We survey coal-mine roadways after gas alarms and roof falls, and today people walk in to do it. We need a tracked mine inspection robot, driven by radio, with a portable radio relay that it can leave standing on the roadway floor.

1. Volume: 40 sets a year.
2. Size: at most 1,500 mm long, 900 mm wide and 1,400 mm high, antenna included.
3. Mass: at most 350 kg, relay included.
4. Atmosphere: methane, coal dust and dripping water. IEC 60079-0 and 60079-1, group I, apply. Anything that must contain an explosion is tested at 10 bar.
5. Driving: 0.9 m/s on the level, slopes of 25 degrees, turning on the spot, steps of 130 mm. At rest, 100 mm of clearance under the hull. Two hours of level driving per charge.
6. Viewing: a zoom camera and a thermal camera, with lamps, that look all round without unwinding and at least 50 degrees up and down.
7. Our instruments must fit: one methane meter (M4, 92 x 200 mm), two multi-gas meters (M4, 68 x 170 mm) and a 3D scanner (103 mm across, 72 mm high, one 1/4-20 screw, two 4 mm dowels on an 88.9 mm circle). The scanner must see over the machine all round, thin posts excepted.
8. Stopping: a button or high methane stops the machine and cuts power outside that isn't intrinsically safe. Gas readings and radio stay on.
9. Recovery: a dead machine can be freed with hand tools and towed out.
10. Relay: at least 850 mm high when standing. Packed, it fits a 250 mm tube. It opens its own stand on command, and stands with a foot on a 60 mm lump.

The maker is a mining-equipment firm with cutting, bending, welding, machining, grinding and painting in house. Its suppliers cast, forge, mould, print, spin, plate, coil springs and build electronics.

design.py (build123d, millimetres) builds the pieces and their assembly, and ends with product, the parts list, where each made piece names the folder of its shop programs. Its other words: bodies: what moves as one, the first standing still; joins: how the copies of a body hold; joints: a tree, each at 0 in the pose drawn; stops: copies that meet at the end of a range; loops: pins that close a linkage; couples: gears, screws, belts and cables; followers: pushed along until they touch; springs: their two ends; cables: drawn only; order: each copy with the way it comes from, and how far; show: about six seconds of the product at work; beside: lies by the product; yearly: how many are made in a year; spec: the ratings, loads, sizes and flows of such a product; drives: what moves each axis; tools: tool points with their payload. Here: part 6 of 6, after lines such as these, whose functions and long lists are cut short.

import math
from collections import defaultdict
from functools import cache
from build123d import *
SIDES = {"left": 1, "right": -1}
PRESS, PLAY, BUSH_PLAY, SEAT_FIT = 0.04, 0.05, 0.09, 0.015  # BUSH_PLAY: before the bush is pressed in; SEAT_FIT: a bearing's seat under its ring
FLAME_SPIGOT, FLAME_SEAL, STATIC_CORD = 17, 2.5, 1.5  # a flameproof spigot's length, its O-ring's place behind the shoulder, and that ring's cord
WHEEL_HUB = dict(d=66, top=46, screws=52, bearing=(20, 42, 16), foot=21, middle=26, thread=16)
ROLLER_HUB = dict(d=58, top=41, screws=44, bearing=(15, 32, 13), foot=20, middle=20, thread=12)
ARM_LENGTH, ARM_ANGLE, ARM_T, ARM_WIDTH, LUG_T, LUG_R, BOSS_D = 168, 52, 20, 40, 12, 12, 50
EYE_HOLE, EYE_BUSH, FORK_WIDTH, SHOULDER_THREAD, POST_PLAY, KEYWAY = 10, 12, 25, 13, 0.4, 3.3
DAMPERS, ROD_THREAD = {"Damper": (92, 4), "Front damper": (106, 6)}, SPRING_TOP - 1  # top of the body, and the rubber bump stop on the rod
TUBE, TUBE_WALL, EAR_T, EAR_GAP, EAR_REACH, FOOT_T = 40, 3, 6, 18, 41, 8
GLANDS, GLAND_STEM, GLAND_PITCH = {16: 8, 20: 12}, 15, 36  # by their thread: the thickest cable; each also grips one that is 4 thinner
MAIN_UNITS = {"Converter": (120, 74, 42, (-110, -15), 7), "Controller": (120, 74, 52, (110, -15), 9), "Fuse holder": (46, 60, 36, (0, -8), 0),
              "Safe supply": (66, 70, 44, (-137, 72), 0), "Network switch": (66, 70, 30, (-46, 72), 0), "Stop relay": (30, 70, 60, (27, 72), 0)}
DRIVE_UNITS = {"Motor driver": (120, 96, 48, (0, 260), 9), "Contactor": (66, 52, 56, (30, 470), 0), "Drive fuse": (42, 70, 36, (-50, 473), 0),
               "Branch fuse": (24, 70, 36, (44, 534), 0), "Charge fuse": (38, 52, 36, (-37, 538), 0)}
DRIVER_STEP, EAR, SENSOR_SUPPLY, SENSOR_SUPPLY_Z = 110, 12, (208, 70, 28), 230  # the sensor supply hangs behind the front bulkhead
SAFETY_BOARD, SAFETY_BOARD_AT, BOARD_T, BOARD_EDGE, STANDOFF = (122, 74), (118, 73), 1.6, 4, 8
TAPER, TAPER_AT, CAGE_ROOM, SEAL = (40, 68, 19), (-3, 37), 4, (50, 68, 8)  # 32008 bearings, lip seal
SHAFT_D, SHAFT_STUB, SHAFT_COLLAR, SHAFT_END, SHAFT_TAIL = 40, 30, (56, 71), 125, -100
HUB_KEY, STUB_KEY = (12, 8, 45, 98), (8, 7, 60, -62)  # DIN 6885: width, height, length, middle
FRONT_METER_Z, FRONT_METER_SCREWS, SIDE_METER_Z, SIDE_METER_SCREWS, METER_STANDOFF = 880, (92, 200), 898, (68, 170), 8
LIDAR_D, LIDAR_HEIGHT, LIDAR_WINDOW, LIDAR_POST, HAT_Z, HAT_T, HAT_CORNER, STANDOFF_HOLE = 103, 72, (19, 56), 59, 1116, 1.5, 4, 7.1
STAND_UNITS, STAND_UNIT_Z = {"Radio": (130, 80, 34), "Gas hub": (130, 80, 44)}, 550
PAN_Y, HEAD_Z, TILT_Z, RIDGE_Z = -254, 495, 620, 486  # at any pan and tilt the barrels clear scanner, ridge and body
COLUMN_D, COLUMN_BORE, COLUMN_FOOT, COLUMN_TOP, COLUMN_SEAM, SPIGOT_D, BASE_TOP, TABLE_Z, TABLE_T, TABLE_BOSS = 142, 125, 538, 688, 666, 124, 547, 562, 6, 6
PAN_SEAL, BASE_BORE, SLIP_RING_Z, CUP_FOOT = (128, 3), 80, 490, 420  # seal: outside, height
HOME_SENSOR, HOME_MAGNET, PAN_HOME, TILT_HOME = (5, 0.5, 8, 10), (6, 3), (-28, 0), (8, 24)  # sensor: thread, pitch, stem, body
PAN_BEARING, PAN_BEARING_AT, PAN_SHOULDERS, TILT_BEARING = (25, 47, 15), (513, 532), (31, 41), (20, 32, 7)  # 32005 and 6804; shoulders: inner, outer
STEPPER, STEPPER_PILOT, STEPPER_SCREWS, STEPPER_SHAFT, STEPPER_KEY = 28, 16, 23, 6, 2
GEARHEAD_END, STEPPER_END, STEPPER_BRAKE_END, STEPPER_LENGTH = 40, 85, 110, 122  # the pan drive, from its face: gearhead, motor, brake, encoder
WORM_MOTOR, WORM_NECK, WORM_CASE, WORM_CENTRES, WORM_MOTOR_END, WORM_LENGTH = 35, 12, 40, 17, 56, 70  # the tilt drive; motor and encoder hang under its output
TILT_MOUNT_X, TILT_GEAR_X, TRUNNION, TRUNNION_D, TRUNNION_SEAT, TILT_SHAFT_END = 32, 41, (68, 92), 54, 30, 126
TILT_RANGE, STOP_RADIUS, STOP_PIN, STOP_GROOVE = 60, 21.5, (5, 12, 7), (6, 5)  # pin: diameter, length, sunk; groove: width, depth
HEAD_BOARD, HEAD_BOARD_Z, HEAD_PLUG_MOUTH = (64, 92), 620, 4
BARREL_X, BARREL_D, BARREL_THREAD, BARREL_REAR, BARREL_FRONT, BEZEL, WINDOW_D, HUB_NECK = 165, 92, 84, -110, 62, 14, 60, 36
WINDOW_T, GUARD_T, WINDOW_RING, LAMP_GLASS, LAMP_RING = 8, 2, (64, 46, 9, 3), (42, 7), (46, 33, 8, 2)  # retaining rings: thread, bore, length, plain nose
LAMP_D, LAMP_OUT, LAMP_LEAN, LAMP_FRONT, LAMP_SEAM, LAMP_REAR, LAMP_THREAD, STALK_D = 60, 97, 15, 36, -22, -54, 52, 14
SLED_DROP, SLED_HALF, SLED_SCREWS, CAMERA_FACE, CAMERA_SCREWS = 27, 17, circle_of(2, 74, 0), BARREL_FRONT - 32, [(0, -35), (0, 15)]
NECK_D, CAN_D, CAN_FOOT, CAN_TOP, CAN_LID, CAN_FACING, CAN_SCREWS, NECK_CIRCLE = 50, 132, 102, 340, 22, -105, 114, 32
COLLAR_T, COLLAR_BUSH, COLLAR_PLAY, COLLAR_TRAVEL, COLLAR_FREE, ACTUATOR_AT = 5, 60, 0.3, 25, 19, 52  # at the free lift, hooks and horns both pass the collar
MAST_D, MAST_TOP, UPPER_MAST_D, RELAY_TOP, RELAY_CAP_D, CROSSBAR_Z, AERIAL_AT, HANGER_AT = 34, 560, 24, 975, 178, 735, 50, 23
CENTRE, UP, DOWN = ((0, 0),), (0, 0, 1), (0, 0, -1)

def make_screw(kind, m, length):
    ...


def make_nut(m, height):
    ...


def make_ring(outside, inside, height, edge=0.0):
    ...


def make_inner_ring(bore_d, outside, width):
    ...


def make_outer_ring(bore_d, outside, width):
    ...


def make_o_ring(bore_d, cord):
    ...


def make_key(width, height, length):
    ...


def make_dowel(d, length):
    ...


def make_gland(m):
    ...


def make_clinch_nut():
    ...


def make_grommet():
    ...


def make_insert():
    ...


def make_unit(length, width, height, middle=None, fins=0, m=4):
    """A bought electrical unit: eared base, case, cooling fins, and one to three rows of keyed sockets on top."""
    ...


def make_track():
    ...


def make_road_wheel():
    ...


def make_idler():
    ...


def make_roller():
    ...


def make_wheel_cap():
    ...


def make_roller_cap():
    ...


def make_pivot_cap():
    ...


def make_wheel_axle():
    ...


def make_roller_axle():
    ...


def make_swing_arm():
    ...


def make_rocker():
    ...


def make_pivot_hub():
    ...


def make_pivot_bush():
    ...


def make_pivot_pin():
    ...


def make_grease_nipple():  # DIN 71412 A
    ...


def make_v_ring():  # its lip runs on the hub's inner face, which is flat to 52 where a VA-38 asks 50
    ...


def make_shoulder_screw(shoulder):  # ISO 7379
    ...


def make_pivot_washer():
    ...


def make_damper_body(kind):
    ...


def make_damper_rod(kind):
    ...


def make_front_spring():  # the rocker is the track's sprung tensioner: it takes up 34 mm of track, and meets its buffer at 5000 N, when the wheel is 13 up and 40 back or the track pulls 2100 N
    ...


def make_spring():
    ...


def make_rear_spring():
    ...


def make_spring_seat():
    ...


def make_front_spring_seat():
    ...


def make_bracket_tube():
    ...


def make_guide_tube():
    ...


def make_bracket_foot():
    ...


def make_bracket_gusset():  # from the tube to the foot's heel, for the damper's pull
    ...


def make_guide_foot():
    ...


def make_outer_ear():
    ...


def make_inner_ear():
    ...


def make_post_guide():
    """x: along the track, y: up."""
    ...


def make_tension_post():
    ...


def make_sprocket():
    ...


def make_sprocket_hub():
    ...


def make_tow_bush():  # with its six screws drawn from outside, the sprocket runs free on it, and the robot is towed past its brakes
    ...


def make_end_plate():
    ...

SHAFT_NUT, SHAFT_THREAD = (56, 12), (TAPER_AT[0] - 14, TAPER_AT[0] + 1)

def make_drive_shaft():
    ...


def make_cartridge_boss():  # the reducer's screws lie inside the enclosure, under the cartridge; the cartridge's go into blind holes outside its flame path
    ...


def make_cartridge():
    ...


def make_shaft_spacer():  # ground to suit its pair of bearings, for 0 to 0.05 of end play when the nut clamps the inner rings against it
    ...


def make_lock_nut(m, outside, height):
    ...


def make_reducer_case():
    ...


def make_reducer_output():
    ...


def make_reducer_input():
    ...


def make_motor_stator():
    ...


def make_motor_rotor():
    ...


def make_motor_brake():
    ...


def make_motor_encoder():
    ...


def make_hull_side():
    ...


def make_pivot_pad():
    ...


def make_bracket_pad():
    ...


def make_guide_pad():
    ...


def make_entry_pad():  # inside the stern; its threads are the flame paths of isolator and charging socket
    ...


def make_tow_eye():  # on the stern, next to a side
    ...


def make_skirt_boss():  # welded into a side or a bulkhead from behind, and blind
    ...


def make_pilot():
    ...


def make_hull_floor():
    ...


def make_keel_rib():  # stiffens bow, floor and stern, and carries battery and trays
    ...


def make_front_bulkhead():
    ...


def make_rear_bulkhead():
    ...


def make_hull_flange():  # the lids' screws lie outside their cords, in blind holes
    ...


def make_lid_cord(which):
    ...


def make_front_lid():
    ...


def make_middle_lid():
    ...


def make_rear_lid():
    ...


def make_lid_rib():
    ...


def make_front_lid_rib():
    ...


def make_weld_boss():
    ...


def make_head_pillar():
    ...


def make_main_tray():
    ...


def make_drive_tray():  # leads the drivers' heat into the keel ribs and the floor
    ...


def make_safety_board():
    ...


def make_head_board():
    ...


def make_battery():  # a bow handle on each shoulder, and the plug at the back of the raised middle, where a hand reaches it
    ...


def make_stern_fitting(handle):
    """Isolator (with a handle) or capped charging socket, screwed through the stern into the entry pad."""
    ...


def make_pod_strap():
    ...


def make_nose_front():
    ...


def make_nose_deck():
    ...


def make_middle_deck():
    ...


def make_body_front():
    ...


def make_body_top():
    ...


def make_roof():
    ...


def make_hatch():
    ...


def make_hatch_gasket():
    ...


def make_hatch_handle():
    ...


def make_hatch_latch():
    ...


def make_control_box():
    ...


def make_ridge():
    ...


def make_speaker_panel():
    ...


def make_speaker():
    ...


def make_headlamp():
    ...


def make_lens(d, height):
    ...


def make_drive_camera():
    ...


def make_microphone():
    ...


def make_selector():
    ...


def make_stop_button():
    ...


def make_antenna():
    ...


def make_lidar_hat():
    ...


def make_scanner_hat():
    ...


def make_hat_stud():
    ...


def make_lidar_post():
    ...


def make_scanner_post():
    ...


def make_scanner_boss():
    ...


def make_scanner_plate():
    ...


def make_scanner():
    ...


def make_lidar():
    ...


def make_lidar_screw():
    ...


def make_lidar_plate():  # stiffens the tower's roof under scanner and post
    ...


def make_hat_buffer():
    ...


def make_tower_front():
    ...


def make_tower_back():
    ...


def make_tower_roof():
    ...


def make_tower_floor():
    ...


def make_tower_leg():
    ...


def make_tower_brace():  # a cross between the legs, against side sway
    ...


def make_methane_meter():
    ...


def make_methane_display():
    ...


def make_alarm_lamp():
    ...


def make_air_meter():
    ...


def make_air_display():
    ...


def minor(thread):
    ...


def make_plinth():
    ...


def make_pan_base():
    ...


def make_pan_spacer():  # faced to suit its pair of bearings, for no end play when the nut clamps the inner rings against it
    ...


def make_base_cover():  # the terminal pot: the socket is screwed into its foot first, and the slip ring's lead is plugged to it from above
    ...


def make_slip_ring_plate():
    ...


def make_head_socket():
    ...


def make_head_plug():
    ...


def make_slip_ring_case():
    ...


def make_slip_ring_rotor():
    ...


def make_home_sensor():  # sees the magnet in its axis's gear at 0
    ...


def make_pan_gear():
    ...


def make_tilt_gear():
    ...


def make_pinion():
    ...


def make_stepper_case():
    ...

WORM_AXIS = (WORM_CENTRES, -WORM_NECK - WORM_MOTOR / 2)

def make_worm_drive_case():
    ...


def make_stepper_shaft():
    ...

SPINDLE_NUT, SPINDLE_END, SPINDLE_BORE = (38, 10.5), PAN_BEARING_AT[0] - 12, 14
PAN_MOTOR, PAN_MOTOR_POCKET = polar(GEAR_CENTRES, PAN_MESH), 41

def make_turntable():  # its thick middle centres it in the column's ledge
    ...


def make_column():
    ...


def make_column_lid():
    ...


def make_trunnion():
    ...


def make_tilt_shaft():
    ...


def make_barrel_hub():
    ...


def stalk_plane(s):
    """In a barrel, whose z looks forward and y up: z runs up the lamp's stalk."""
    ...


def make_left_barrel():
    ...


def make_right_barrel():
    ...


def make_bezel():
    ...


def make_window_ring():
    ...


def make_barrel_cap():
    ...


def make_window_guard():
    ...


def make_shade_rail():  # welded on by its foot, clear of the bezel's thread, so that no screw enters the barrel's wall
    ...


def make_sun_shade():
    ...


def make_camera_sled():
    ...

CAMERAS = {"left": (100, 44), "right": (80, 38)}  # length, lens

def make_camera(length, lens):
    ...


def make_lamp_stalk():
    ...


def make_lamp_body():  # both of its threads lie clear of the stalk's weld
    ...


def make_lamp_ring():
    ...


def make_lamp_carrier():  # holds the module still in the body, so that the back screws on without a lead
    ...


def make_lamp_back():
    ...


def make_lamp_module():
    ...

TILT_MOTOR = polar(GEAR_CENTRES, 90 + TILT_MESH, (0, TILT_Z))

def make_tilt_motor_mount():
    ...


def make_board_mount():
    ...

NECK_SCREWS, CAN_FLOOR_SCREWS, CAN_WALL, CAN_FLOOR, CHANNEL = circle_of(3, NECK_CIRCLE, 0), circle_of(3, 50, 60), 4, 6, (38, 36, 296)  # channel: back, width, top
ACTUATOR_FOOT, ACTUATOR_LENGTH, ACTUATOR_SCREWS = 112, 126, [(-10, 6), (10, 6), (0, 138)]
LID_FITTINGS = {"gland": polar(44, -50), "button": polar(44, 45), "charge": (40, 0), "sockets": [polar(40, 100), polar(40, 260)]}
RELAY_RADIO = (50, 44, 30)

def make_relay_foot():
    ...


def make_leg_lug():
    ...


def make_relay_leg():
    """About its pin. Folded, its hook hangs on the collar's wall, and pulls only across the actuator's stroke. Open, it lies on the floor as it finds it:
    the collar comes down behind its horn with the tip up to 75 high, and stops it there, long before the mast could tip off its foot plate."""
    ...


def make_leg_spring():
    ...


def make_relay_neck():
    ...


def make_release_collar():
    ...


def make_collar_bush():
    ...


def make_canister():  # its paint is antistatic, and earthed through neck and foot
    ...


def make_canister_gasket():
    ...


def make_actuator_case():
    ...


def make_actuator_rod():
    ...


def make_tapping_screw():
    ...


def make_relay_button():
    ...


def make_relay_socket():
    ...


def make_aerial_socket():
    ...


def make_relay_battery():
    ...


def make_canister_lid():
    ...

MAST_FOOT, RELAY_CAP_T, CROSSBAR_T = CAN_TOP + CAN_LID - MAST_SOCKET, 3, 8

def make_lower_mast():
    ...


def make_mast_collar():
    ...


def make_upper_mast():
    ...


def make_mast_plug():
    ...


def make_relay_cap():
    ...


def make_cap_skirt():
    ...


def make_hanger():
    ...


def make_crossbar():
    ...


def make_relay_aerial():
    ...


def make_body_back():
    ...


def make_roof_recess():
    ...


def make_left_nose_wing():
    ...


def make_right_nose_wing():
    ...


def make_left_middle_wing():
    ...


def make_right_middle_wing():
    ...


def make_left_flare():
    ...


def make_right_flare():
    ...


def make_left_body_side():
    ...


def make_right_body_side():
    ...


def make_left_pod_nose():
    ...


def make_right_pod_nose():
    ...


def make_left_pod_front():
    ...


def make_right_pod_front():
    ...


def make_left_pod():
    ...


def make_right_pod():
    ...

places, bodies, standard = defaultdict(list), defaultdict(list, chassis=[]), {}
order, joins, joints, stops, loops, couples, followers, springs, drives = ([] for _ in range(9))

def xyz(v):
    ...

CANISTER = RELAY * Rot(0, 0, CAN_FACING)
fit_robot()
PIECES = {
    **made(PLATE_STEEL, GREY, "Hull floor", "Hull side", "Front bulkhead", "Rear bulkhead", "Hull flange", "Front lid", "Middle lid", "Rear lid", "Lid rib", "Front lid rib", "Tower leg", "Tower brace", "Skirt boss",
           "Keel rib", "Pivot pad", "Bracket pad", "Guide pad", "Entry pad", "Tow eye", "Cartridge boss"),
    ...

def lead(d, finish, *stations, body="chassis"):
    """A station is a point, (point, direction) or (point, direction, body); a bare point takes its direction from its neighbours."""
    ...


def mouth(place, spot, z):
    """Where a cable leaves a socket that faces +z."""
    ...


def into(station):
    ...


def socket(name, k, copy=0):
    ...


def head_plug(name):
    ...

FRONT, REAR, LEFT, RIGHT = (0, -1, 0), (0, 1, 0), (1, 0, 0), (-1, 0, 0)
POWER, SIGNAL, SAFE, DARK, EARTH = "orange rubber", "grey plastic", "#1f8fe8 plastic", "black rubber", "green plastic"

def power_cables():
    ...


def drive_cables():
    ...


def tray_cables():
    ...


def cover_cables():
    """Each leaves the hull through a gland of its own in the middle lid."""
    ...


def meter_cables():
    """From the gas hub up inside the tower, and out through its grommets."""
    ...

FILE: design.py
def head_cables():
    at, top = lambda x, y, z: (x, PAN_Y + y, z), HEAD_BOARD_Z + HEAD_BOARD[1] / 2
    yield lead(4, DARK, (at(0, 0, CUP_FOOT + GLAND_STEM - 2), UP), (at(0, 0, SLIP_RING_Z - 28), UP))  # its spare length lies round the pot
    yield lead(4, DARK, (at(0, 0, SLIP_RING_Z + 14), UP), (at(0, 0, TABLE_Z + TABLE_T + 4), UP), (at(-24, 22, TILT_Z + 10), UP), (at(-24, 22, top), UP), (at(-12, 29.5, top + 15), (1, 0.6, 0)), into(head_plug("slip ring")), body="pan")
    worm_x, worm_rear = TILT_MOUNT_X + WORM_AXIS[1], TILT_MOTOR[0] + WORM_CASE / 2
    pan_side = lambda z: (at(PAN_MOTOR[0], PAN_MOTOR[1] + STEPPER / 2 - 0.25, TABLE_Z + TABLE_T + z), FRONT)
    yield lead(3, DARK, head_plug("pan motor"), (at(-16, 42, top + 4), UP), (at(-28, 26, top + 18), (-0.6, -1, 0)), pan_side(STEPPER_BRAKE_END - 6), body="pan")
    yield lead(3, DARK, head_plug("tilt motor"), (at(16, 42, top), UP), (at(8, 30, top + 13), (-0.6, -1, 0)), (at(worm_x, worm_rear, TILT_MOTOR[1]), (0, -1, -0.4)), body="pan")
    pan_home, tilt_home = (mouth(place, (0, 0), HOME_SENSOR[3]) for place in places["Home sensor"])  # each joins its motor's cable
    yield lead(2, DARK, pan_home, pan_side(GEARHEAD_END - 12), body="pan")
    yield lead(2, DARK, tilt_home, (at(12, 11, TILT_Z + 32), (-0.5, 0, 1)), (at(worm_x + 4, worm_rear, TILT_MOTOR[1]), (-0.4, -1, 0.6)), body="pan")
    for side, s in SIDES.items():
        tube, back = places[f"{side.title()} barrel"][0], CAMERA_FACE - CAMERAS[side][0]
        inside, stalk = lambda x, y, z: xyz((tube * Pos(-s * x, y, z)).position), tube * stalk_plane(s).location
        yield lead(3, DARK, (*head_plug(f"{side} barrel"), "pan"), (at(s * 12, 28, top + 10), (-0.5 * s, -1, 0), "pan"), (at(s * 7, 19, top - 6), DOWN, "pan"), (at(s * 2, 3, TILT_Z + 11), (0, -0.5, -1)),
                   (at(s * 14, 0, TILT_Z), (s, 0, 0)), (at(s * TILT_SHAFT_END, 0, TILT_Z), (s, 0, 0)), (inside(28, 2, -14), REAR), (inside(28, 12, back - 2), REAR), (inside(17, 12, back - 13), (s, 0, 0)), (inside(6, 12, back), FRONT), body="tilt")
        yield lead(2, DARK, (inside(23, 12, -8), (-s, 0, 0)), (inside(30, 20, -4), UP), mouth(stalk, (0, 0), minor(BARREL_THREAD) / 2), mouth(stalk, (0, 0), LAMP_OUT - 9), body="tilt")


def relay_cables():
    can = lambda x, y, z: xyz((CANISTER * Pos(x, y, z)).position)
    way = lambda x, y, z: xyz((CANISTER * Pos(x, y, z)).position - CANISTER.position)
    top, radio_z = CAN_TOP + CAN_LID, CAN_TOP - RELAY_RADIO[2] + 8
    yield lead(3, DARK, (can(-16, 12, CAN_FOOT + CAN_FLOOR + 140), UP), into(socket("Relay radio", 0)))
    for spot, s in zip(LID_FITTINGS["sockets"], (1, -1)):
        yield lead(2, DARK, (can(spot[0], s * 16, radio_z), DOWN), (can(spot[0], s * 28, radio_z - 14), way(0, s, 0)), (can(*spot, top - 8), UP))
        yield lead(2, "#b98a5e plastic", (can(*spot, top + 24), UP), (can(spot[0] / 2, s * 26, MAST_TOP - 60), UP), (can(0, s * AERIAL_AT, CROSSBAR_Z + CROSSBAR_T - 26), UP))
    yield lead(2, DARK, (can(8, 16, radio_z), DOWN), (can(20, 26, radio_z - 8), way(1, 1, 0)), (can(*LID_FITTINGS["button"], top - 14), UP))
    yield lead(2, DARK, (can(8, 0, radio_z), DOWN), (can(CHANNEL[0] - 14, 0, CHANNEL[2] - 22), way(1, 0, 0)))
    yield lead(2, DARK, (can(10, -12, CAN_FOOT + CAN_FLOOR + 140), UP), (can(22, -14, radio_z - 22), way(0.5, 0, 1)), (can(*LID_FITTINGS["charge"], CAN_TOP - 6), UP), (can(*LID_FITTINGS["charge"], top - 14), UP))
    gland = LID_FITTINGS["gland"]
    yield lead(4, DARK, socket("Relay radio", 1), (can(gland[0] - 10, gland[1] + 8, radio_z - 30), way(1, -1, 0)), (can(*gland, CAN_TOP), UP), (can(*gland, top + 26), UP), (can(gland[0] + 24, gland[1] + 2, top + 48), way(1, 0.1, 0)),
               (can(CAN_D / 2 + 12, -26, top - 10), DOWN), (can(CAN_D / 2 + 6, -14, CHANNEL[2] - 16), way(-0.2, 0.2, -1)), (can(ACTUATOR_AT + 3, -4, ACTUATOR_FOOT + ACTUATOR_LENGTH), DOWN))


# Rails: 48 V from the battery on two 16 mm2 single cores, through the 100 A fuse and the isolator: 75 A rated, 150 A peak through the contactor, and a 50 A fuse and 2 x 6 mm2 to each driver;
#   7 A through a 10 A fuse and 2 x 1.5 mm2 to the converter, and back by that fuse holder's through terminal and a black core to the minus bar. The charging socket (20 A, 4 mm2) joins the isolator's battery side through a blocking diode and a 25 A fuse, so that its pins are dead unless a charger feeds them.
#   24 V 12 A from the converter, always on and only inside the hull: safety board, stop relay, controller, safe supply.
#   Outer 24 V 4 A, through the stop relay and self-resetting fuses: the flameproof head, the switch and the sensor supply; it leaves the hull only in the head's cable.
#   4 x 12 V 1.2 A, intrinsically safe, from the sensor supply, with Ethernet through its barriers: one each for 3D scanner, 2D scanner and driving camera, and one for both headlamps, switched by the safety board.
#   2 x 12 V 1.5 A, intrinsically safe, with their signals through barriers, on blue cables: gas hub and its three meters; radio (antenna: coaxial), speaker and microphone.
# Track motors: a 40 A (75 A peak, for seconds) driver each, 3 x 6 mm2; encoders to their drivers; drivers to the controller by CAN. Brakes (24 V 0.5 A) and contactor coil: stop relay, then the board's run relay.
# The stop button's two contacts and the gas hub's two trip contacts lie in the stop relay's two intrinsically safe channels; one selector locks it out and the other resets it, on the button's cable.
#   Meters, radio and controller stay on: once the air has cleared and the trip contacts have closed, the operator resets by radio, through the controller's relay output. A latched button or the lock-out bars this.
# Head: 24 V 2 A from the safety board joins RS485 and two Ethernet links from the switch in one cable, through the flameproof plug and the slip ring to the head board. That drives both steppers (1 A) and the pan brake,
#   reads their encoders and home sensors, and passes 12 V 1 A, the lamps' 24 V and two Ethernet pairs to each barrel through the hollow tilt shaft.
# Relay: all of it is intrinsically safe. Its potted 12 V battery, limited to 1.5 A and charged above ground through the socket in its lid, feeds the radio node (0.2 A), which reads both buttons and drives the release actuator (0.5 A).
cables = [*power_cables(), *drive_cables(), *tray_cables(), *cover_cables(), *meter_cables(), *head_cables(), *relay_cables()]

if __name__ == "__main__":
    assembly = Compound(children=[
        *[at * make_hull_floor() for at in places["Hull floor"]],  # Hull floor
        *[at * make_keel_rib() for at in places["Keel rib"]],  # Keel rib
        *[at * make_entry_pad() for at in places["Entry pad"]],  # Entry pad
        *[at * make_tow_eye() for at in places["Tow eye"]],  # Tow eye
        *[at * make_hull_side() for at in places["Hull side"]],  # Hull side
        *[at * make_pivot_pad() for at in places["Pivot pad"]],  # Pivot pad
        *[at * make_bracket_pad() for at in places["Bracket pad"]],  # Bracket pad
        *[at * make_guide_pad() for at in places["Guide pad"]],  # Guide pad
        *[at * make_skirt_boss() for at in places["Skirt boss"]],  # Skirt boss
        *[at * make_cartridge_boss() for at in places["Cartridge boss"]],  # Cartridge boss
        *[at * make_pilot() for at in places["Pilot"]],  # Pilot
        *[at * make_weld_boss() for at in places["Weld boss"]],  # Weld boss
        *[at * make_front_bulkhead() for at in places["Front bulkhead"]],  # Front bulkhead
        *[at * make_rear_bulkhead() for at in places["Rear bulkhead"]],  # Rear bulkhead
        *[at * make_hull_flange() for at in places["Hull flange"]],  # Hull flange
        *[at * make_reducer_case() for at in places["Reducer case"]],  # Reducer case
        *[at * make_reducer_output() for at in places["Reducer output"]],  # Reducer output
        *[at * make_reducer_input() for at in places["Reducer input"]],  # Reducer input
        *[at * make_motor_stator() for at in places["Motor stator"]],  # Motor stator
        *[at * make_motor_rotor() for at in places["Motor rotor"]],  # Motor rotor
        *[at * make_motor_brake() for at in places["Motor brake"]],  # Motor brake
        *[at * make_motor_encoder() for at in places["Motor encoder"]],  # Motor encoder
        *[at * make_cartridge() for at in places["Cartridge"]],  # Cartridge
        *[at * make_inner_ring(*TAPER) for at in places["Taper bearing inner ring"]],  # Taper bearing inner ring
        *[at * make_outer_ring(*TAPER) for at in places["Taper bearing outer ring"]],  # Taper bearing outer ring
        *[at * make_drive_shaft() for at in places["Drive shaft"]],  # Drive shaft
        *[at * make_shaft_spacer() for at in places["Shaft spacer"]],  # Shaft spacer
        *[at * make_lock_nut(SHAFT_D, *SHAFT_NUT) for at in places["Shaft nut"]],  # Shaft nut
        *[at * make_ring(SEAL[1], SEAL[0], SEAL[2], 0.5) for at in places["Lip seal"]],  # Lip seal
        *[at * make_key(*STUB_KEY[:3]) for at in places["Reducer key"]],  # Reducer key
        *[at * make_key(*HUB_KEY[:3]) for at in places["Sprocket key"]],  # Sprocket key
        *[at * make_o_ring(109, STATIC_CORD) for at in places["Cartridge seal"]],  # Cartridge seal
        *[at * make_sprocket_hub() for at in places["Sprocket hub"]],  # Sprocket hub
        *[at * make_sprocket() for at in places["Sprocket"]],  # Sprocket

        *[at * make_tow_bush() for at in places["Tow bush"]],  # Tow bush
        *[at * make_end_plate() for at in places["End plate"]],  # End plate
        *[at * make_pivot_pin() for at in places["Pivot pin"]],  # Pivot pin
        *[at * make_grease_nipple() for at in places["Grease nipple"]],  # Grease nipple
        *[at * make_v_ring() for at in places["V-ring"]],  # V-ring
        *[at * make_rocker() for at in places["Rocker"]],  # Rocker
        *[at * make_pivot_hub() for at in places["Pivot hub"]],  # Pivot hub
        *[at * make_pivot_bush() for at in places["Pivot bush"]],  # Pivot bush
        *[at * make_ring(EYE_BUSH + PRESS, EYE_HOLE, LUG_T, 0.3) for at in places["Eye bush"]],  # Eye bush
        *[at * make_damper_body("Front damper") for at in places["Front damper body"]],  # Front damper body
        *[at * make_damper_rod("Front damper") for at in places["Front damper rod"]],  # Front damper rod
        *[at * make_ring(24, 10, DAMPERS["Front damper"][1], 1) for at in places["Front damper buffer"]],  # Front damper buffer
        *[at * make_front_spring() for at in places["Front spring"]],  # Front spring
        *[at * make_spring() for at in places["Spring"]],  # Spring
        *[at * make_rear_spring() for at in places["Rear spring"]],  # Rear spring
        *[at * make_spring_seat() for at in places["Spring seat"]],  # Spring seat
        *[at * make_front_spring_seat() for at in places["Front spring seat"]],  # Front spring seat
        *[at * make_shoulder_screw(FORK_WIDTH) for at in places["Lower shock pin"]],  # Lower shock pin
        *[at * make_shoulder_screw(EAR_GAP + 2 * EAR_T) for at in places["Upper shock pin"]],  # Upper shock pin
        *[at * make_nut(8, 9.2) for at in places["Lock nut M8"]],  # Lock nut M8
        *[at * make_wheel_axle() for at in places["Wheel axle"]],  # Wheel axle
        *[at * make_road_wheel() for at in places["Road wheel"]],  # Road wheel
        *[at * make_inner_ring(*WHEEL_HUB["bearing"]) for at in places["Wheel bearing inner ring"]],  # Wheel bearing inner ring
        *[at * make_outer_ring(*WHEEL_HUB["bearing"]) for at in places["Wheel bearing outer ring"]],  # Wheel bearing outer ring
        *[at * make_nut(16, 8) for at in places["Thin nut M16"]],  # Thin nut M16
        *[at * make_wheel_cap() for at in places["Wheel cap"]],  # Wheel cap
        *[at * make_idler() for at in places["Idler"]],  # Idler
        *[at * make_pivot_washer() for at in places["Pivot washer"]],  # Pivot washer
        *[at * make_pivot_cap() for at in places["Pivot cap"]],  # Pivot cap
        *[at * make_bracket_foot() for at in places["Bracket foot"]],  # Bracket foot
        *[at * make_bracket_tube() for at in places["Bracket tube"]],  # Bracket tube
        *[at * make_bracket_gusset() for at in places["Bracket gusset"]],  # Bracket gusset
        *[at * make_outer_ear() for at in places["Outer ear"]],  # Outer ear
        *[at * make_inner_ear() for at in places["Inner ear"]],  # Inner ear
        *[at * make_swing_arm() for at in places["Swing arm"]],  # Swing arm
        *[at * make_damper_body("Damper") for at in places["Damper body"]],  # Damper body
        *[at * make_damper_rod("Damper") for at in places["Damper rod"]],  # Damper rod
        *[at * make_ring(24, 10, DAMPERS["Damper"][1], 1) for at in places["Damper buffer"]],  # Damper buffer
        *[at * make_guide_foot() for at in places["Guide foot"]],  # Guide foot
        *[at * make_guide_tube() for at in places["Guide tube"]],  # Guide tube
        *[at * make_post_guide() for at in places["Post guide"]],  # Post guide
        *[at * make_tension_post() for at in places["Tension post"]],  # Tension post
        *[at * make_roller_axle() for at in places["Roller axle"]],  # Roller axle
        *[at * make_roller() for at in places["Roller"]],  # Roller
        *[at * make_inner_ring(*ROLLER_HUB["bearing"]) for at in places["Roller bearing inner ring"]],  # Roller bearing inner ring
        *[at * make_outer_ring(*ROLLER_HUB["bearing"]) for at in places["Roller bearing outer ring"]],  # Roller bearing outer ring
        *[at * make_nut(12, 6) for at in places["Thin nut M12"]],  # Thin nut M12
        *[at * make_roller_cap() for at in places["Roller cap"]],  # Roller cap
        *[at * make_track() for at in places["Track"]],  # Track
        *[at * make_gland(20) for at in places["Gland M20"]],  # Gland M20
        *[at * make_stern_fitting(True) for at in places["Isolator"]],  # Isolator
        *[at * make_stern_fitting(False) for at in places["Charging socket"]],  # Charging socket
        *[at * make_battery() for at in places["Battery"]],  # Battery
        *[at * make_main_tray() for at in places["Main tray"]],  # Main tray
        *[at * make_ring(4.2, 3, STANDOFF) for at in places["Standoff M3"]],  # Standoff M3
        *[at * make_safety_board() for at in places["Safety board"]],  # Safety board
        *[at * make_unit(*MAIN_UNITS["Converter"]) for at in places["Converter"]],  # Converter
        *[at * make_unit(*MAIN_UNITS["Controller"]) for at in places["Controller"]],  # Controller
        *[at * make_unit(*MAIN_UNITS["Fuse holder"]) for at in places["Fuse holder"]],  # Fuse holder
        *[at * make_unit(*MAIN_UNITS["Safe supply"]) for at in places["Safe supply"]],  # Safe supply
        *[at * make_unit(*SENSOR_SUPPLY, m=5) for at in places["Sensor supply"]],  # Sensor supply
        *[at * make_unit(*MAIN_UNITS["Network switch"]) for at in places["Network switch"]],  # Network switch
        *[at * make_unit(*MAIN_UNITS["Stop relay"]) for at in places["Stop relay"]],  # Stop relay
        *[at * make_drive_tray() for at in places["Drive tray"]],  # Drive tray
        *[at * make_unit(*DRIVE_UNITS["Motor driver"]) for at in places["Motor driver"]],  # Motor driver
        *[at * make_unit(*DRIVE_UNITS["Contactor"]) for at in places["Contactor"]],  # Contactor
        *[at * make_unit(*DRIVE_UNITS["Branch fuse"]) for at in places["Branch fuse"]],  # Branch fuse
        *[at * make_unit(*DRIVE_UNITS["Drive fuse"]) for at in places["Drive fuse"]],  # Drive fuse
        *[at * make_unit(*DRIVE_UNITS["Charge fuse"]) for at in places["Charge fuse"]],  # Charge fuse
        *[at * make_lid_cord("front") for at in places["Front lid cord"]],  # Front lid cord
        *[at * make_front_lid() for at in places["Front lid"]],  # Front lid
        *[at * make_front_lid_rib() for at in places["Front lid rib"]],  # Front lid rib
        *[at * make_lid_rib() for at in places["Lid rib"]],  # Lid rib
        *[at * make_head_pillar() for at in places["Head pillar"]],  # Head pillar
        *[at * make_lid_cord("middle") for at in places["Middle lid cord"]],  # Middle lid cord
        *[at * make_middle_lid() for at in places["Middle lid"]],  # Middle lid
        *[at * make_gland(16) for at in places["Gland M16"]],  # Gland M16
        *[at * make_lid_cord("rear") for at in places["Rear lid cord"]],  # Rear lid cord
        *[at * make_rear_lid() for at in places["Rear lid"]],  # Rear lid
        *[at * make_tower_back() for at in places["Tower back"]],  # Tower back
        *[at * make_ring(7.1, 4, METER_STANDOFF) for at in places["Standoff M4"]],  # Standoff M4
        *[at * make_tower_front() for at in places["Tower front"]],  # Tower front
        *[at * make_tower_roof() for at in places["Tower roof"]],  # Tower roof
        *[at * make_lidar_plate() for at in places["Lidar plate"]],  # Lidar plate
        *[at * make_tower_floor() for at in places["Tower floor"]],  # Tower floor
        *[at * make_dowel(4, 10) for at in places["Lidar dowel"]],  # Lidar dowel
        *[at * make_grommet() for at in places["Grommet"]],  # Grommet
        *[at * make_lidar() for at in places["Lidar"]],  # Lidar
        *[at * make_ring(LIDAR_D - 2, LIDAR_D - 8, LIDAR_WINDOW[1] - LIDAR_WINDOW[0]) for at in places["Lidar window"]],  # Lidar window
        *[at * make_lidar_screw() for at in places["Lidar screw"]],  # Lidar screw
        *[at * make_lidar_post() for at in places["Lidar post"]],  # Lidar post
        *[at * make_tower_leg() for at in places["Tower leg"]],  # Tower leg
        *[at * make_tower_brace() for at in places["Tower brace"]],  # Tower brace
        *[at * make_unit(*STAND_UNITS["Radio"]) for at in places["Radio"]],  # Radio
        *[at * make_unit(*STAND_UNITS["Gas hub"]) for at in places["Gas hub"]],  # Gas hub
        *[at * make_body_top() for at in places["Body top"]],  # Body top
        *[at * make_clinch_nut() for at in places["Clinch nut"]],  # Clinch nut
        *[at * make_body_front() for at in places["Body front"]],  # Body front
        *[at * make_body_back() for at in places["Body back"]],  # Body back
        *[at * make_left_body_side() for at in places["Left body side"]],  # Left body side
        *[at * make_left_pod_nose() for at in places["Left pod nose"]],  # Left pod nose
        *[at * make_pod_strap() for at in places["Pod strap"]],  # Pod strap
        *[at * make_left_pod_front() for at in places["Left pod front"]],  # Left pod front
        *[at * make_left_pod() for at in places["Left pod"]],  # Left pod
        *[at * make_right_body_side() for at in places["Right body side"]],  # Right body side
        *[at * make_right_pod_nose() for at in places["Right pod nose"]],  # Right pod nose
        *[at * make_right_pod_front() for at in places["Right pod front"]],  # Right pod front
        *[at * make_right_pod() for at in places["Right pod"]],  # Right pod
        *[at * make_roof() for at in places["Roof"]],  # Roof
        *[at * make_roof_recess() for at in places["Roof recess"]],  # Roof recess
        *[at * make_hatch() for at in places["Hatch"]],  # Hatch
        *[at * make_hatch_handle() for at in places["Hatch handle"]],  # Hatch handle
        *[at * make_hatch_gasket() for at in places["Hatch gasket"]],  # Hatch gasket
        *[at * make_hatch_latch() for at in places["Hatch latch"]],  # Hatch latch
        *[at * make_control_box() for at in places["Control box"]],  # Control box
        *[at * make_selector() for at in places["Selector"]],  # Selector
        *[at * make_stop_button() for at in places["Stop button"]],  # Stop button
        *[at * make_antenna() for at in places["Antenna"]],  # Antenna
        *[at * make_middle_deck() for at in places["Middle deck"]],  # Middle deck
        *[at * make_left_flare() for at in places["Left flare"]],  # Left flare
        *[at * make_left_middle_wing() for at in places["Left middle wing"]],  # Left middle wing
        *[at * make_right_flare() for at in places["Right flare"]],  # Right flare
        *[at * make_right_middle_wing() for at in places["Right middle wing"]],  # Right middle wing
        *[at * make_ridge() for at in places["Ridge"]],  # Ridge
        *[at * make_speaker_panel() for at in places["Speaker panel"]],  # Speaker panel
        *[at * make_speaker() for at in places["Speaker"]],  # Speaker
        *[at * make_nose_deck() for at in places["Nose deck"]],  # Nose deck
        *[at * make_nose_front() for at in places["Nose front"]],  # Nose front
        *[at * make_left_nose_wing() for at in places["Left nose wing"]],  # Left nose wing
        *[at * make_right_nose_wing() for at in places["Right nose wing"]],  # Right nose wing
        *[at * make_scanner_boss() for at in places["Scanner boss"]],  # Scanner boss
        *[at * make_scanner_plate() for at in places["Scanner plate"]],  # Scanner plate
        *[at * make_scanner_post() for at in places["Scanner post"]],  # Scanner post
        *[at * make_scanner() for at in places["Scanner"]],  # Scanner
        *[at * make_scanner_hat() for at in places["Scanner hat"]],  # Scanner hat
        *[at * make_drive_camera() for at in places["Driving camera"]],  # Driving camera
        *[at * make_microphone() for at in places["Microphone"]],  # Microphone
        *[at * make_nut(3, 4) for at in places["Lock nut M3"]],  # Lock nut M3
        *[at * make_headlamp() for at in places["Headlamp"]],  # Headlamp
        *[at * make_lens(32, 3) for at in places["Headlamp glass"]],  # Headlamp glass
        *[at * make_lidar_hat() for at in places["Lidar hat"]],  # Lidar hat
        *[at * make_hat_buffer() for at in places["Hat buffer"]],  # Hat buffer
        *[at * make_hat_stud() for at in places["Hat stud"]],  # Hat stud
        *[at * make_methane_meter() for at in places["Methane meter"]],  # Methane meter
        *[at * make_methane_display() for at in places["Methane display"]],  # Methane display
        *[at * make_lens(32, 2) for at in places["Meter sounder"]],  # Meter sounder
        *[at * make_alarm_lamp() for at in places["Alarm lamp"]],  # Alarm lamp
        *[at * make_air_meter() for at in places["Air meter"]],  # Air meter
        *[at * make_air_display() for at in places["Air display"]],  # Air display
        *[at * make_lens(7, 2) for at in places["Meter light"]],  # Meter light
        *[at * make_pan_base() for at in places["Pan base"]],  # Pan base
        *[at * make_inner_ring(*PAN_BEARING) for at in places["Pan bearing inner ring"]],  # Pan bearing inner ring
        *[at * make_outer_ring(*PAN_BEARING) for at in places["Pan bearing outer ring"]],  # Pan bearing outer ring
        *[at * make_pan_spacer() for at in places["Pan spacer"]],  # Pan spacer
        *[at * make_ring(PAN_SEAL[0] + 2 * PRESS, SPIGOT_D, PAN_SEAL[1], 0.3) for at in places["Pan seal"]],  # Pan seal
        *[at * make_pan_gear() for at in places["Pan gear"]],  # Pan gear
        *[at * make_lens(*HOME_MAGNET) for at in places["Home magnet"]],  # Home magnet
        *[at * make_home_sensor() for at in places["Home sensor"]],  # Home sensor
        *[at * make_column() for at in places["Column"]],  # Column
        *[at * make_trunnion() for at in places["Trunnion"]],  # Trunnion
        *[at * make_turntable() for at in places["Turntable"]],  # Turntable
        *[at * make_stepper_case() for at in places["Stepper case"]],  # Stepper case
        *[at * make_stepper_shaft() for at in places["Stepper shaft"]],  # Stepper shaft
        *[at * make_worm_drive_case() for at in places["Worm drive case"]],  # Worm drive case
        *[at * make_stepper_shaft() for at in places["Worm drive shaft"]],  # Worm drive shaft
        *[at * make_pinion() for at in places["Pinion"]],  # Pinion
        *[at * make_board_mount() for at in places["Board mount"]],  # Board mount
        *[at * make_head_board() for at in places["Head board"]],  # Head board
        *[at * make_inner_ring(*TILT_BEARING) for at in places["Tilt bearing inner ring"]],  # Tilt bearing inner ring
        *[at * make_outer_ring(*TILT_BEARING) for at in places["Tilt bearing outer ring"]],  # Tilt bearing outer ring
        *[at * make_tilt_gear() for at in places["Tilt gear"]],  # Tilt gear
        *[at * make_tilt_shaft() for at in places["Tilt shaft"]],  # Tilt shaft
        *[at * make_o_ring(17.5, 1.5) for at in places["Tilt seal"]],  # Tilt seal
        *[at * make_tilt_motor_mount() for at in places["Tilt motor mount"]],  # Tilt motor mount
        *[at * make_column_lid() for at in places["Column lid"]],  # Column lid
        *[at * make_o_ring(123, STATIC_CORD) for at in places["Column seal"]],  # Column seal
        *[at * make_lock_nut(PAN_BEARING[0], *SPINDLE_NUT) for at in places["Spindle nut"]],  # Spindle nut
        *[at * make_base_cover() for at in places["Base cover"]],  # Base cover
        *[at * make_o_ring(77, STATIC_CORD) for at in places["Base seal"]],  # Base seal
        *[at * make_head_socket() for at in places["Head socket"]],  # Head socket
        *[at * make_head_plug() for at in places["Head plug"]],  # Head plug
        *[at * make_slip_ring_plate() for at in places["Slip ring plate"]],  # Slip ring plate
        *[at * make_slip_ring_case() for at in places["Slip ring case"]],  # Slip ring case
        *[at * make_slip_ring_rotor() for at in places["Slip ring rotor"]],  # Slip ring rotor
        *[at * make_plinth() for at in places["Plinth"]],  # Plinth
        *[at * make_left_barrel() for at in places["Left barrel"]],  # Left barrel
        *[at * make_barrel_hub() for at in places["Barrel hub"]],  # Barrel hub
        *[at * make_lamp_stalk() for at in places["Lamp stalk"]],  # Lamp stalk
        *[at * make_lamp_body() for at in places["Lamp body"]],  # Lamp body
        *[at * make_sun_shade() for at in places["Sun shade"]],  # Sun shade
        *[at * make_shade_rail() for at in places["Shade rail"]],  # Shade rail
        *[at * make_dowel(*STOP_PIN[:2]) for at in places["Stop pin"]],  # Stop pin
        *[at * make_lens(*LAMP_GLASS) for at in places["Lamp glass"]],  # Lamp glass
        *[at * make_lamp_ring() for at in places["Lamp ring"]],  # Lamp ring
        *[at * make_lamp_carrier() for at in places["Lamp carrier"]],  # Lamp carrier
        *[at * make_lamp_back() for at in places["Lamp back"]],  # Lamp back
        *[at * make_o_ring(49.5, STATIC_CORD) for at in places["Lamp seal"]],  # Lamp seal
        *[at * make_lamp_module() for at in places["Lamp module"]],  # Lamp module
        *[at * make_bezel() for at in places["Bezel"]],  # Bezel
        *[at * make_o_ring(81.5, STATIC_CORD) for at in places["Barrel seal"]],  # Barrel seal
        *[at * make_lens(WINDOW_D, WINDOW_T) for at in places["Camera window"]],  # Camera window
        *[at * make_window_ring() for at in places["Window ring"]],  # Window ring
        *[at * make_barrel_cap() for at in places["Barrel cap"]],  # Barrel cap
        *[at * make_camera_sled() for at in places["Camera sled"]],  # Camera sled
        *[at * make_camera(*CAMERAS["left"]) for at in places["Zoom camera"]],  # Zoom camera
        *[at * make_right_barrel() for at in places["Right barrel"]],  # Right barrel
        *[at * make_window_guard() for at in places["Window guard"]],  # Window guard
        *[at * make_lens(WINDOW_D, WINDOW_T - GUARD_T) for at in places["Germanium window"]],  # Germanium window
        *[at * make_camera(*CAMERAS["right"]) for at in places["Thermal camera"]],  # Thermal camera
        *[at * make_relay_foot() for at in places["Relay foot"]],  # Relay foot
        *[at * make_leg_lug() for at in places["Leg lug"]],  # Leg lug
        *[at * make_canister() for at in places["Canister"]],  # Canister
        *[at * make_insert() for at in places["Insert M4"]],  # Insert M4
        *[at * make_relay_neck() for at in places["Relay neck"]],  # Relay neck
        *[at * make_actuator_case() for at in places["Actuator case"]],  # Actuator case
        *[at * make_actuator_rod() for at in places["Actuator rod"]],  # Actuator rod
        *[at * make_tapping_screw() for at in places["Tapping screw"]],  # Tapping screw
        *[at * make_relay_button() for at in places["Relay button"]],  # Relay button
        *[at * make_release_collar() for at in places["Release collar"]],  # Release collar
        *[at * make_collar_bush() for at in places["Collar bush"]],  # Collar bush
        *[at * make_relay_leg() for at in places["Relay leg"]],  # Relay leg
        *[at * make_leg_spring() for at in places["Leg spring"]],  # Leg spring
        *[at * make_nut(6, 7) for at in places["Lock nut M6"]],  # Lock nut M6
        *[at * make_nut(5, 6.2) for at in places["Lock nut M5"]],  # Lock nut M5
        *[at * make_relay_battery() for at in places["Relay battery"]],  # Relay battery
        *[at * make_canister_gasket() for at in places["Canister gasket"]],  # Canister gasket
        *[at * make_canister_lid() for at in places["Canister lid"]],  # Canister lid
        *[at * make_unit(*RELAY_RADIO) for at in places["Relay radio"]],  # Relay radio
        *[at * make_aerial_socket() for at in places["Aerial socket"]],  # Aerial socket
        *[at * make_relay_socket() for at in places["Relay charging socket"]],  # Relay charging socket
        *[at * make_lower_mast() for at in places["Lower mast"]],  # Lower mast
        *[at * make_mast_collar() for at in places["Mast collar"]],  # Mast collar
        *[at * make_upper_mast() for at in places["Upper mast"]],  # Upper mast
        *[at * make_mast_plug() for at in places["Mast plug"]],  # Mast plug
        *[at * make_crossbar() for at in places["Crossbar"]],  # Crossbar
        *[at * make_relay_aerial() for at in places["Relay aerial"]],  # Relay aerial
        *[at * make_hanger() for at in places["Hanger"]],  # Hanger
        *[at * make_relay_cap() for at in places["Relay cap"]],  # Relay cap
        *[at * make_cap_skirt() for at in places["Cap skirt"]],  # Cap skirt
        *[at * make_screw("Bolt", 12, 30) for at in places["Bolt M12x30"]],  # Bolt M12x30
        *[at * make_screw("Bolt", 8, 70) for at in places["Bolt M8x70"]],  # Bolt M8x70
        *[at * make_screw("Button screw", 3, 8) for at in places["Button screw M3x8"]],  # Button screw M3x8
        *[at * make_screw("Button screw", 4, 10) for at in places["Button screw M4x10"]],  # Button screw M4x10
        *[at * make_screw("Button screw", 4, 12) for at in places["Button screw M4x12"]],  # Button screw M4x12
        *[at * make_screw("Button screw", 4, 16) for at in places["Button screw M4x16"]],  # Button screw M4x16
        *[at * make_screw("Button screw", 4, 6) for at in places["Button screw M4x6"]],  # Button screw M4x6
        *[at * make_screw("Button screw", 4, 8) for at in places["Button screw M4x8"]],  # Button screw M4x8
        *[at * make_screw("Button screw", 5, 10) for at in places["Button screw M5x10"]],  # Button screw M5x10
        *[at * make_screw("Button screw", 5, 8) for at in places["Button screw M5x8"]],  # Button screw M5x8
        *[at * make_screw("Button screw", 6, 12) for at in places["Button screw M6x12"]],  # Button screw M6x12
        *[at * make_screw("Cap screw", 10, 25) for at in places["Cap screw M10x25"]],  # Cap screw M10x25
        *[at * make_screw("Cap screw", 3, 10) for at in places["Cap screw M3x10"]],  # Cap screw M3x10
        *[at * make_screw("Cap screw", 3, 6) for at in places["Cap screw M3x6"]],  # Cap screw M3x6
        *[at * make_screw("Cap screw", 4, 10) for at in places["Cap screw M4x10"]],  # Cap screw M4x10
        *[at * make_screw("Cap screw", 4, 12) for at in places["Cap screw M4x12"]],  # Cap screw M4x12
        *[at * make_screw("Cap screw", 4, 25) for at in places["Cap screw M4x25"]],  # Cap screw M4x25
        *[at * make_screw("Cap screw", 4, 8) for at in places["Cap screw M4x8"]],  # Cap screw M4x8
        *[at * make_screw("Cap screw", 5, 10) for at in places["Cap screw M5x10"]],  # Cap screw M5x10
        *[at * make_screw("Cap screw", 5, 12) for at in places["Cap screw M5x12"]],  # Cap screw M5x12
        *[at * make_screw("Cap screw", 5, 16) for at in places["Cap screw M5x16"]],  # Cap screw M5x16
        *[at * make_screw("Cap screw", 6, 10) for at in places["Cap screw M6x10"]],  # Cap screw M6x10
        *[at * make_screw("Cap screw", 6, 12) for at in places["Cap screw M6x12"]],  # Cap screw M6x12
        *[at * make_screw("Cap screw", 6, 20) for at in places["Cap screw M6x20"]],  # Cap screw M6x20
        *[at * make_screw("Cap screw", 6, 35) for at in places["Cap screw M6x35"]],  # Cap screw M6x35
        *[at * make_screw("Cap screw", 8, 16) for at in places["Cap screw M8x16"]],  # Cap screw M8x16
        *[at * make_screw("Cap screw", 8, 20) for at in places["Cap screw M8x20"]],  # Cap screw M8x20
        *[at * make_screw("Cap screw", 8, 25) for at in places["Cap screw M8x25"]],  # Cap screw M8x25
        *[at * make_screw("Set screw", 3, 4) for at in places["Set screw M3x4"]],  # Set screw M3x4
        *[at * make_screw("Set screw", 3, 6) for at in places["Set screw M3x6"]],  # Set screw M3x6
        *[at * make_screw("Set screw", 5, 8) for at in places["Set screw M5x8"]],  # Set screw M5x8
        *[at * make_screw("Set screw", 6, 16) for at in places["Set screw M6x16"]],  # Set screw M6x16
        *[at * make_screw("Sunk screw", 3, 12) for at in places["Sunk screw M3x12"]],  # Sunk screw M3x12
        *[at * make_screw("Sunk screw", 4, 12) for at in places["Sunk screw M4x12"]],  # Sunk screw M4x12
        *[at * make_screw("Sunk screw", 4, 16) for at in places["Sunk screw M4x16"]],  # Sunk screw M4x16
        *[at * make_screw("Sunk screw", 5, 16) for at in places["Sunk screw M5x16"]],  # Sunk screw M5x16
        *[at * make_screw("Sunk screw", 8, 20) for at in places["Sunk screw M8x20"]],  # Sunk screw M8x20
    ])

product = {
    "name": "Tracked mine inspection robot",
    "yearly": 40,
    "pieces": PIECES,
    "bodies": dict(bodies),
    "joins": joins,
    "joints": joints,
    "stops": stops,
    "loops": loops,
    "couples": couples,
    "followers": followers,
    "springs": springs,
    "drives": drives,
    "cables": cables,
    "order": order,
    "beside": ["Relay foot-1"],  # the whole relay, on its foot plate
    "tools": [{"on": "Left barrel-1", "at": [BARREL_X, PAN_Y - BARREL_FRONT - BEZEL, TILT_Z], "payload_kg": 0}],  # the head carries its own cameras and lamps, and nothing else
    "show": [{"move": {"left sprocket": 360, "right sprocket": 360}, "seconds": 1.5, "steady": True}, {"move": {"left sprocket": 540, "right sprocket": 180}, "seconds": 1, "steady": True},
             {"light": True, "seconds": 0.5}, {"move": {"pan": 70, "tilt": -35}, "seconds": 1}, {"move": {"pan": -70, "tilt": 30}, "seconds": 1.5}, {"move": {"pan": 0, "tilt": 0}, "seconds": 1}],
    "spec": {"grams": 425000, "volts": 48,
             "loads": [{"joint": "left sprocket", "newton_metres": 300}, {"on": "Road wheel-5", "newtons": 1100, "way": UP}]},  # the drive's peak; twice a wheel's share of the weight
}
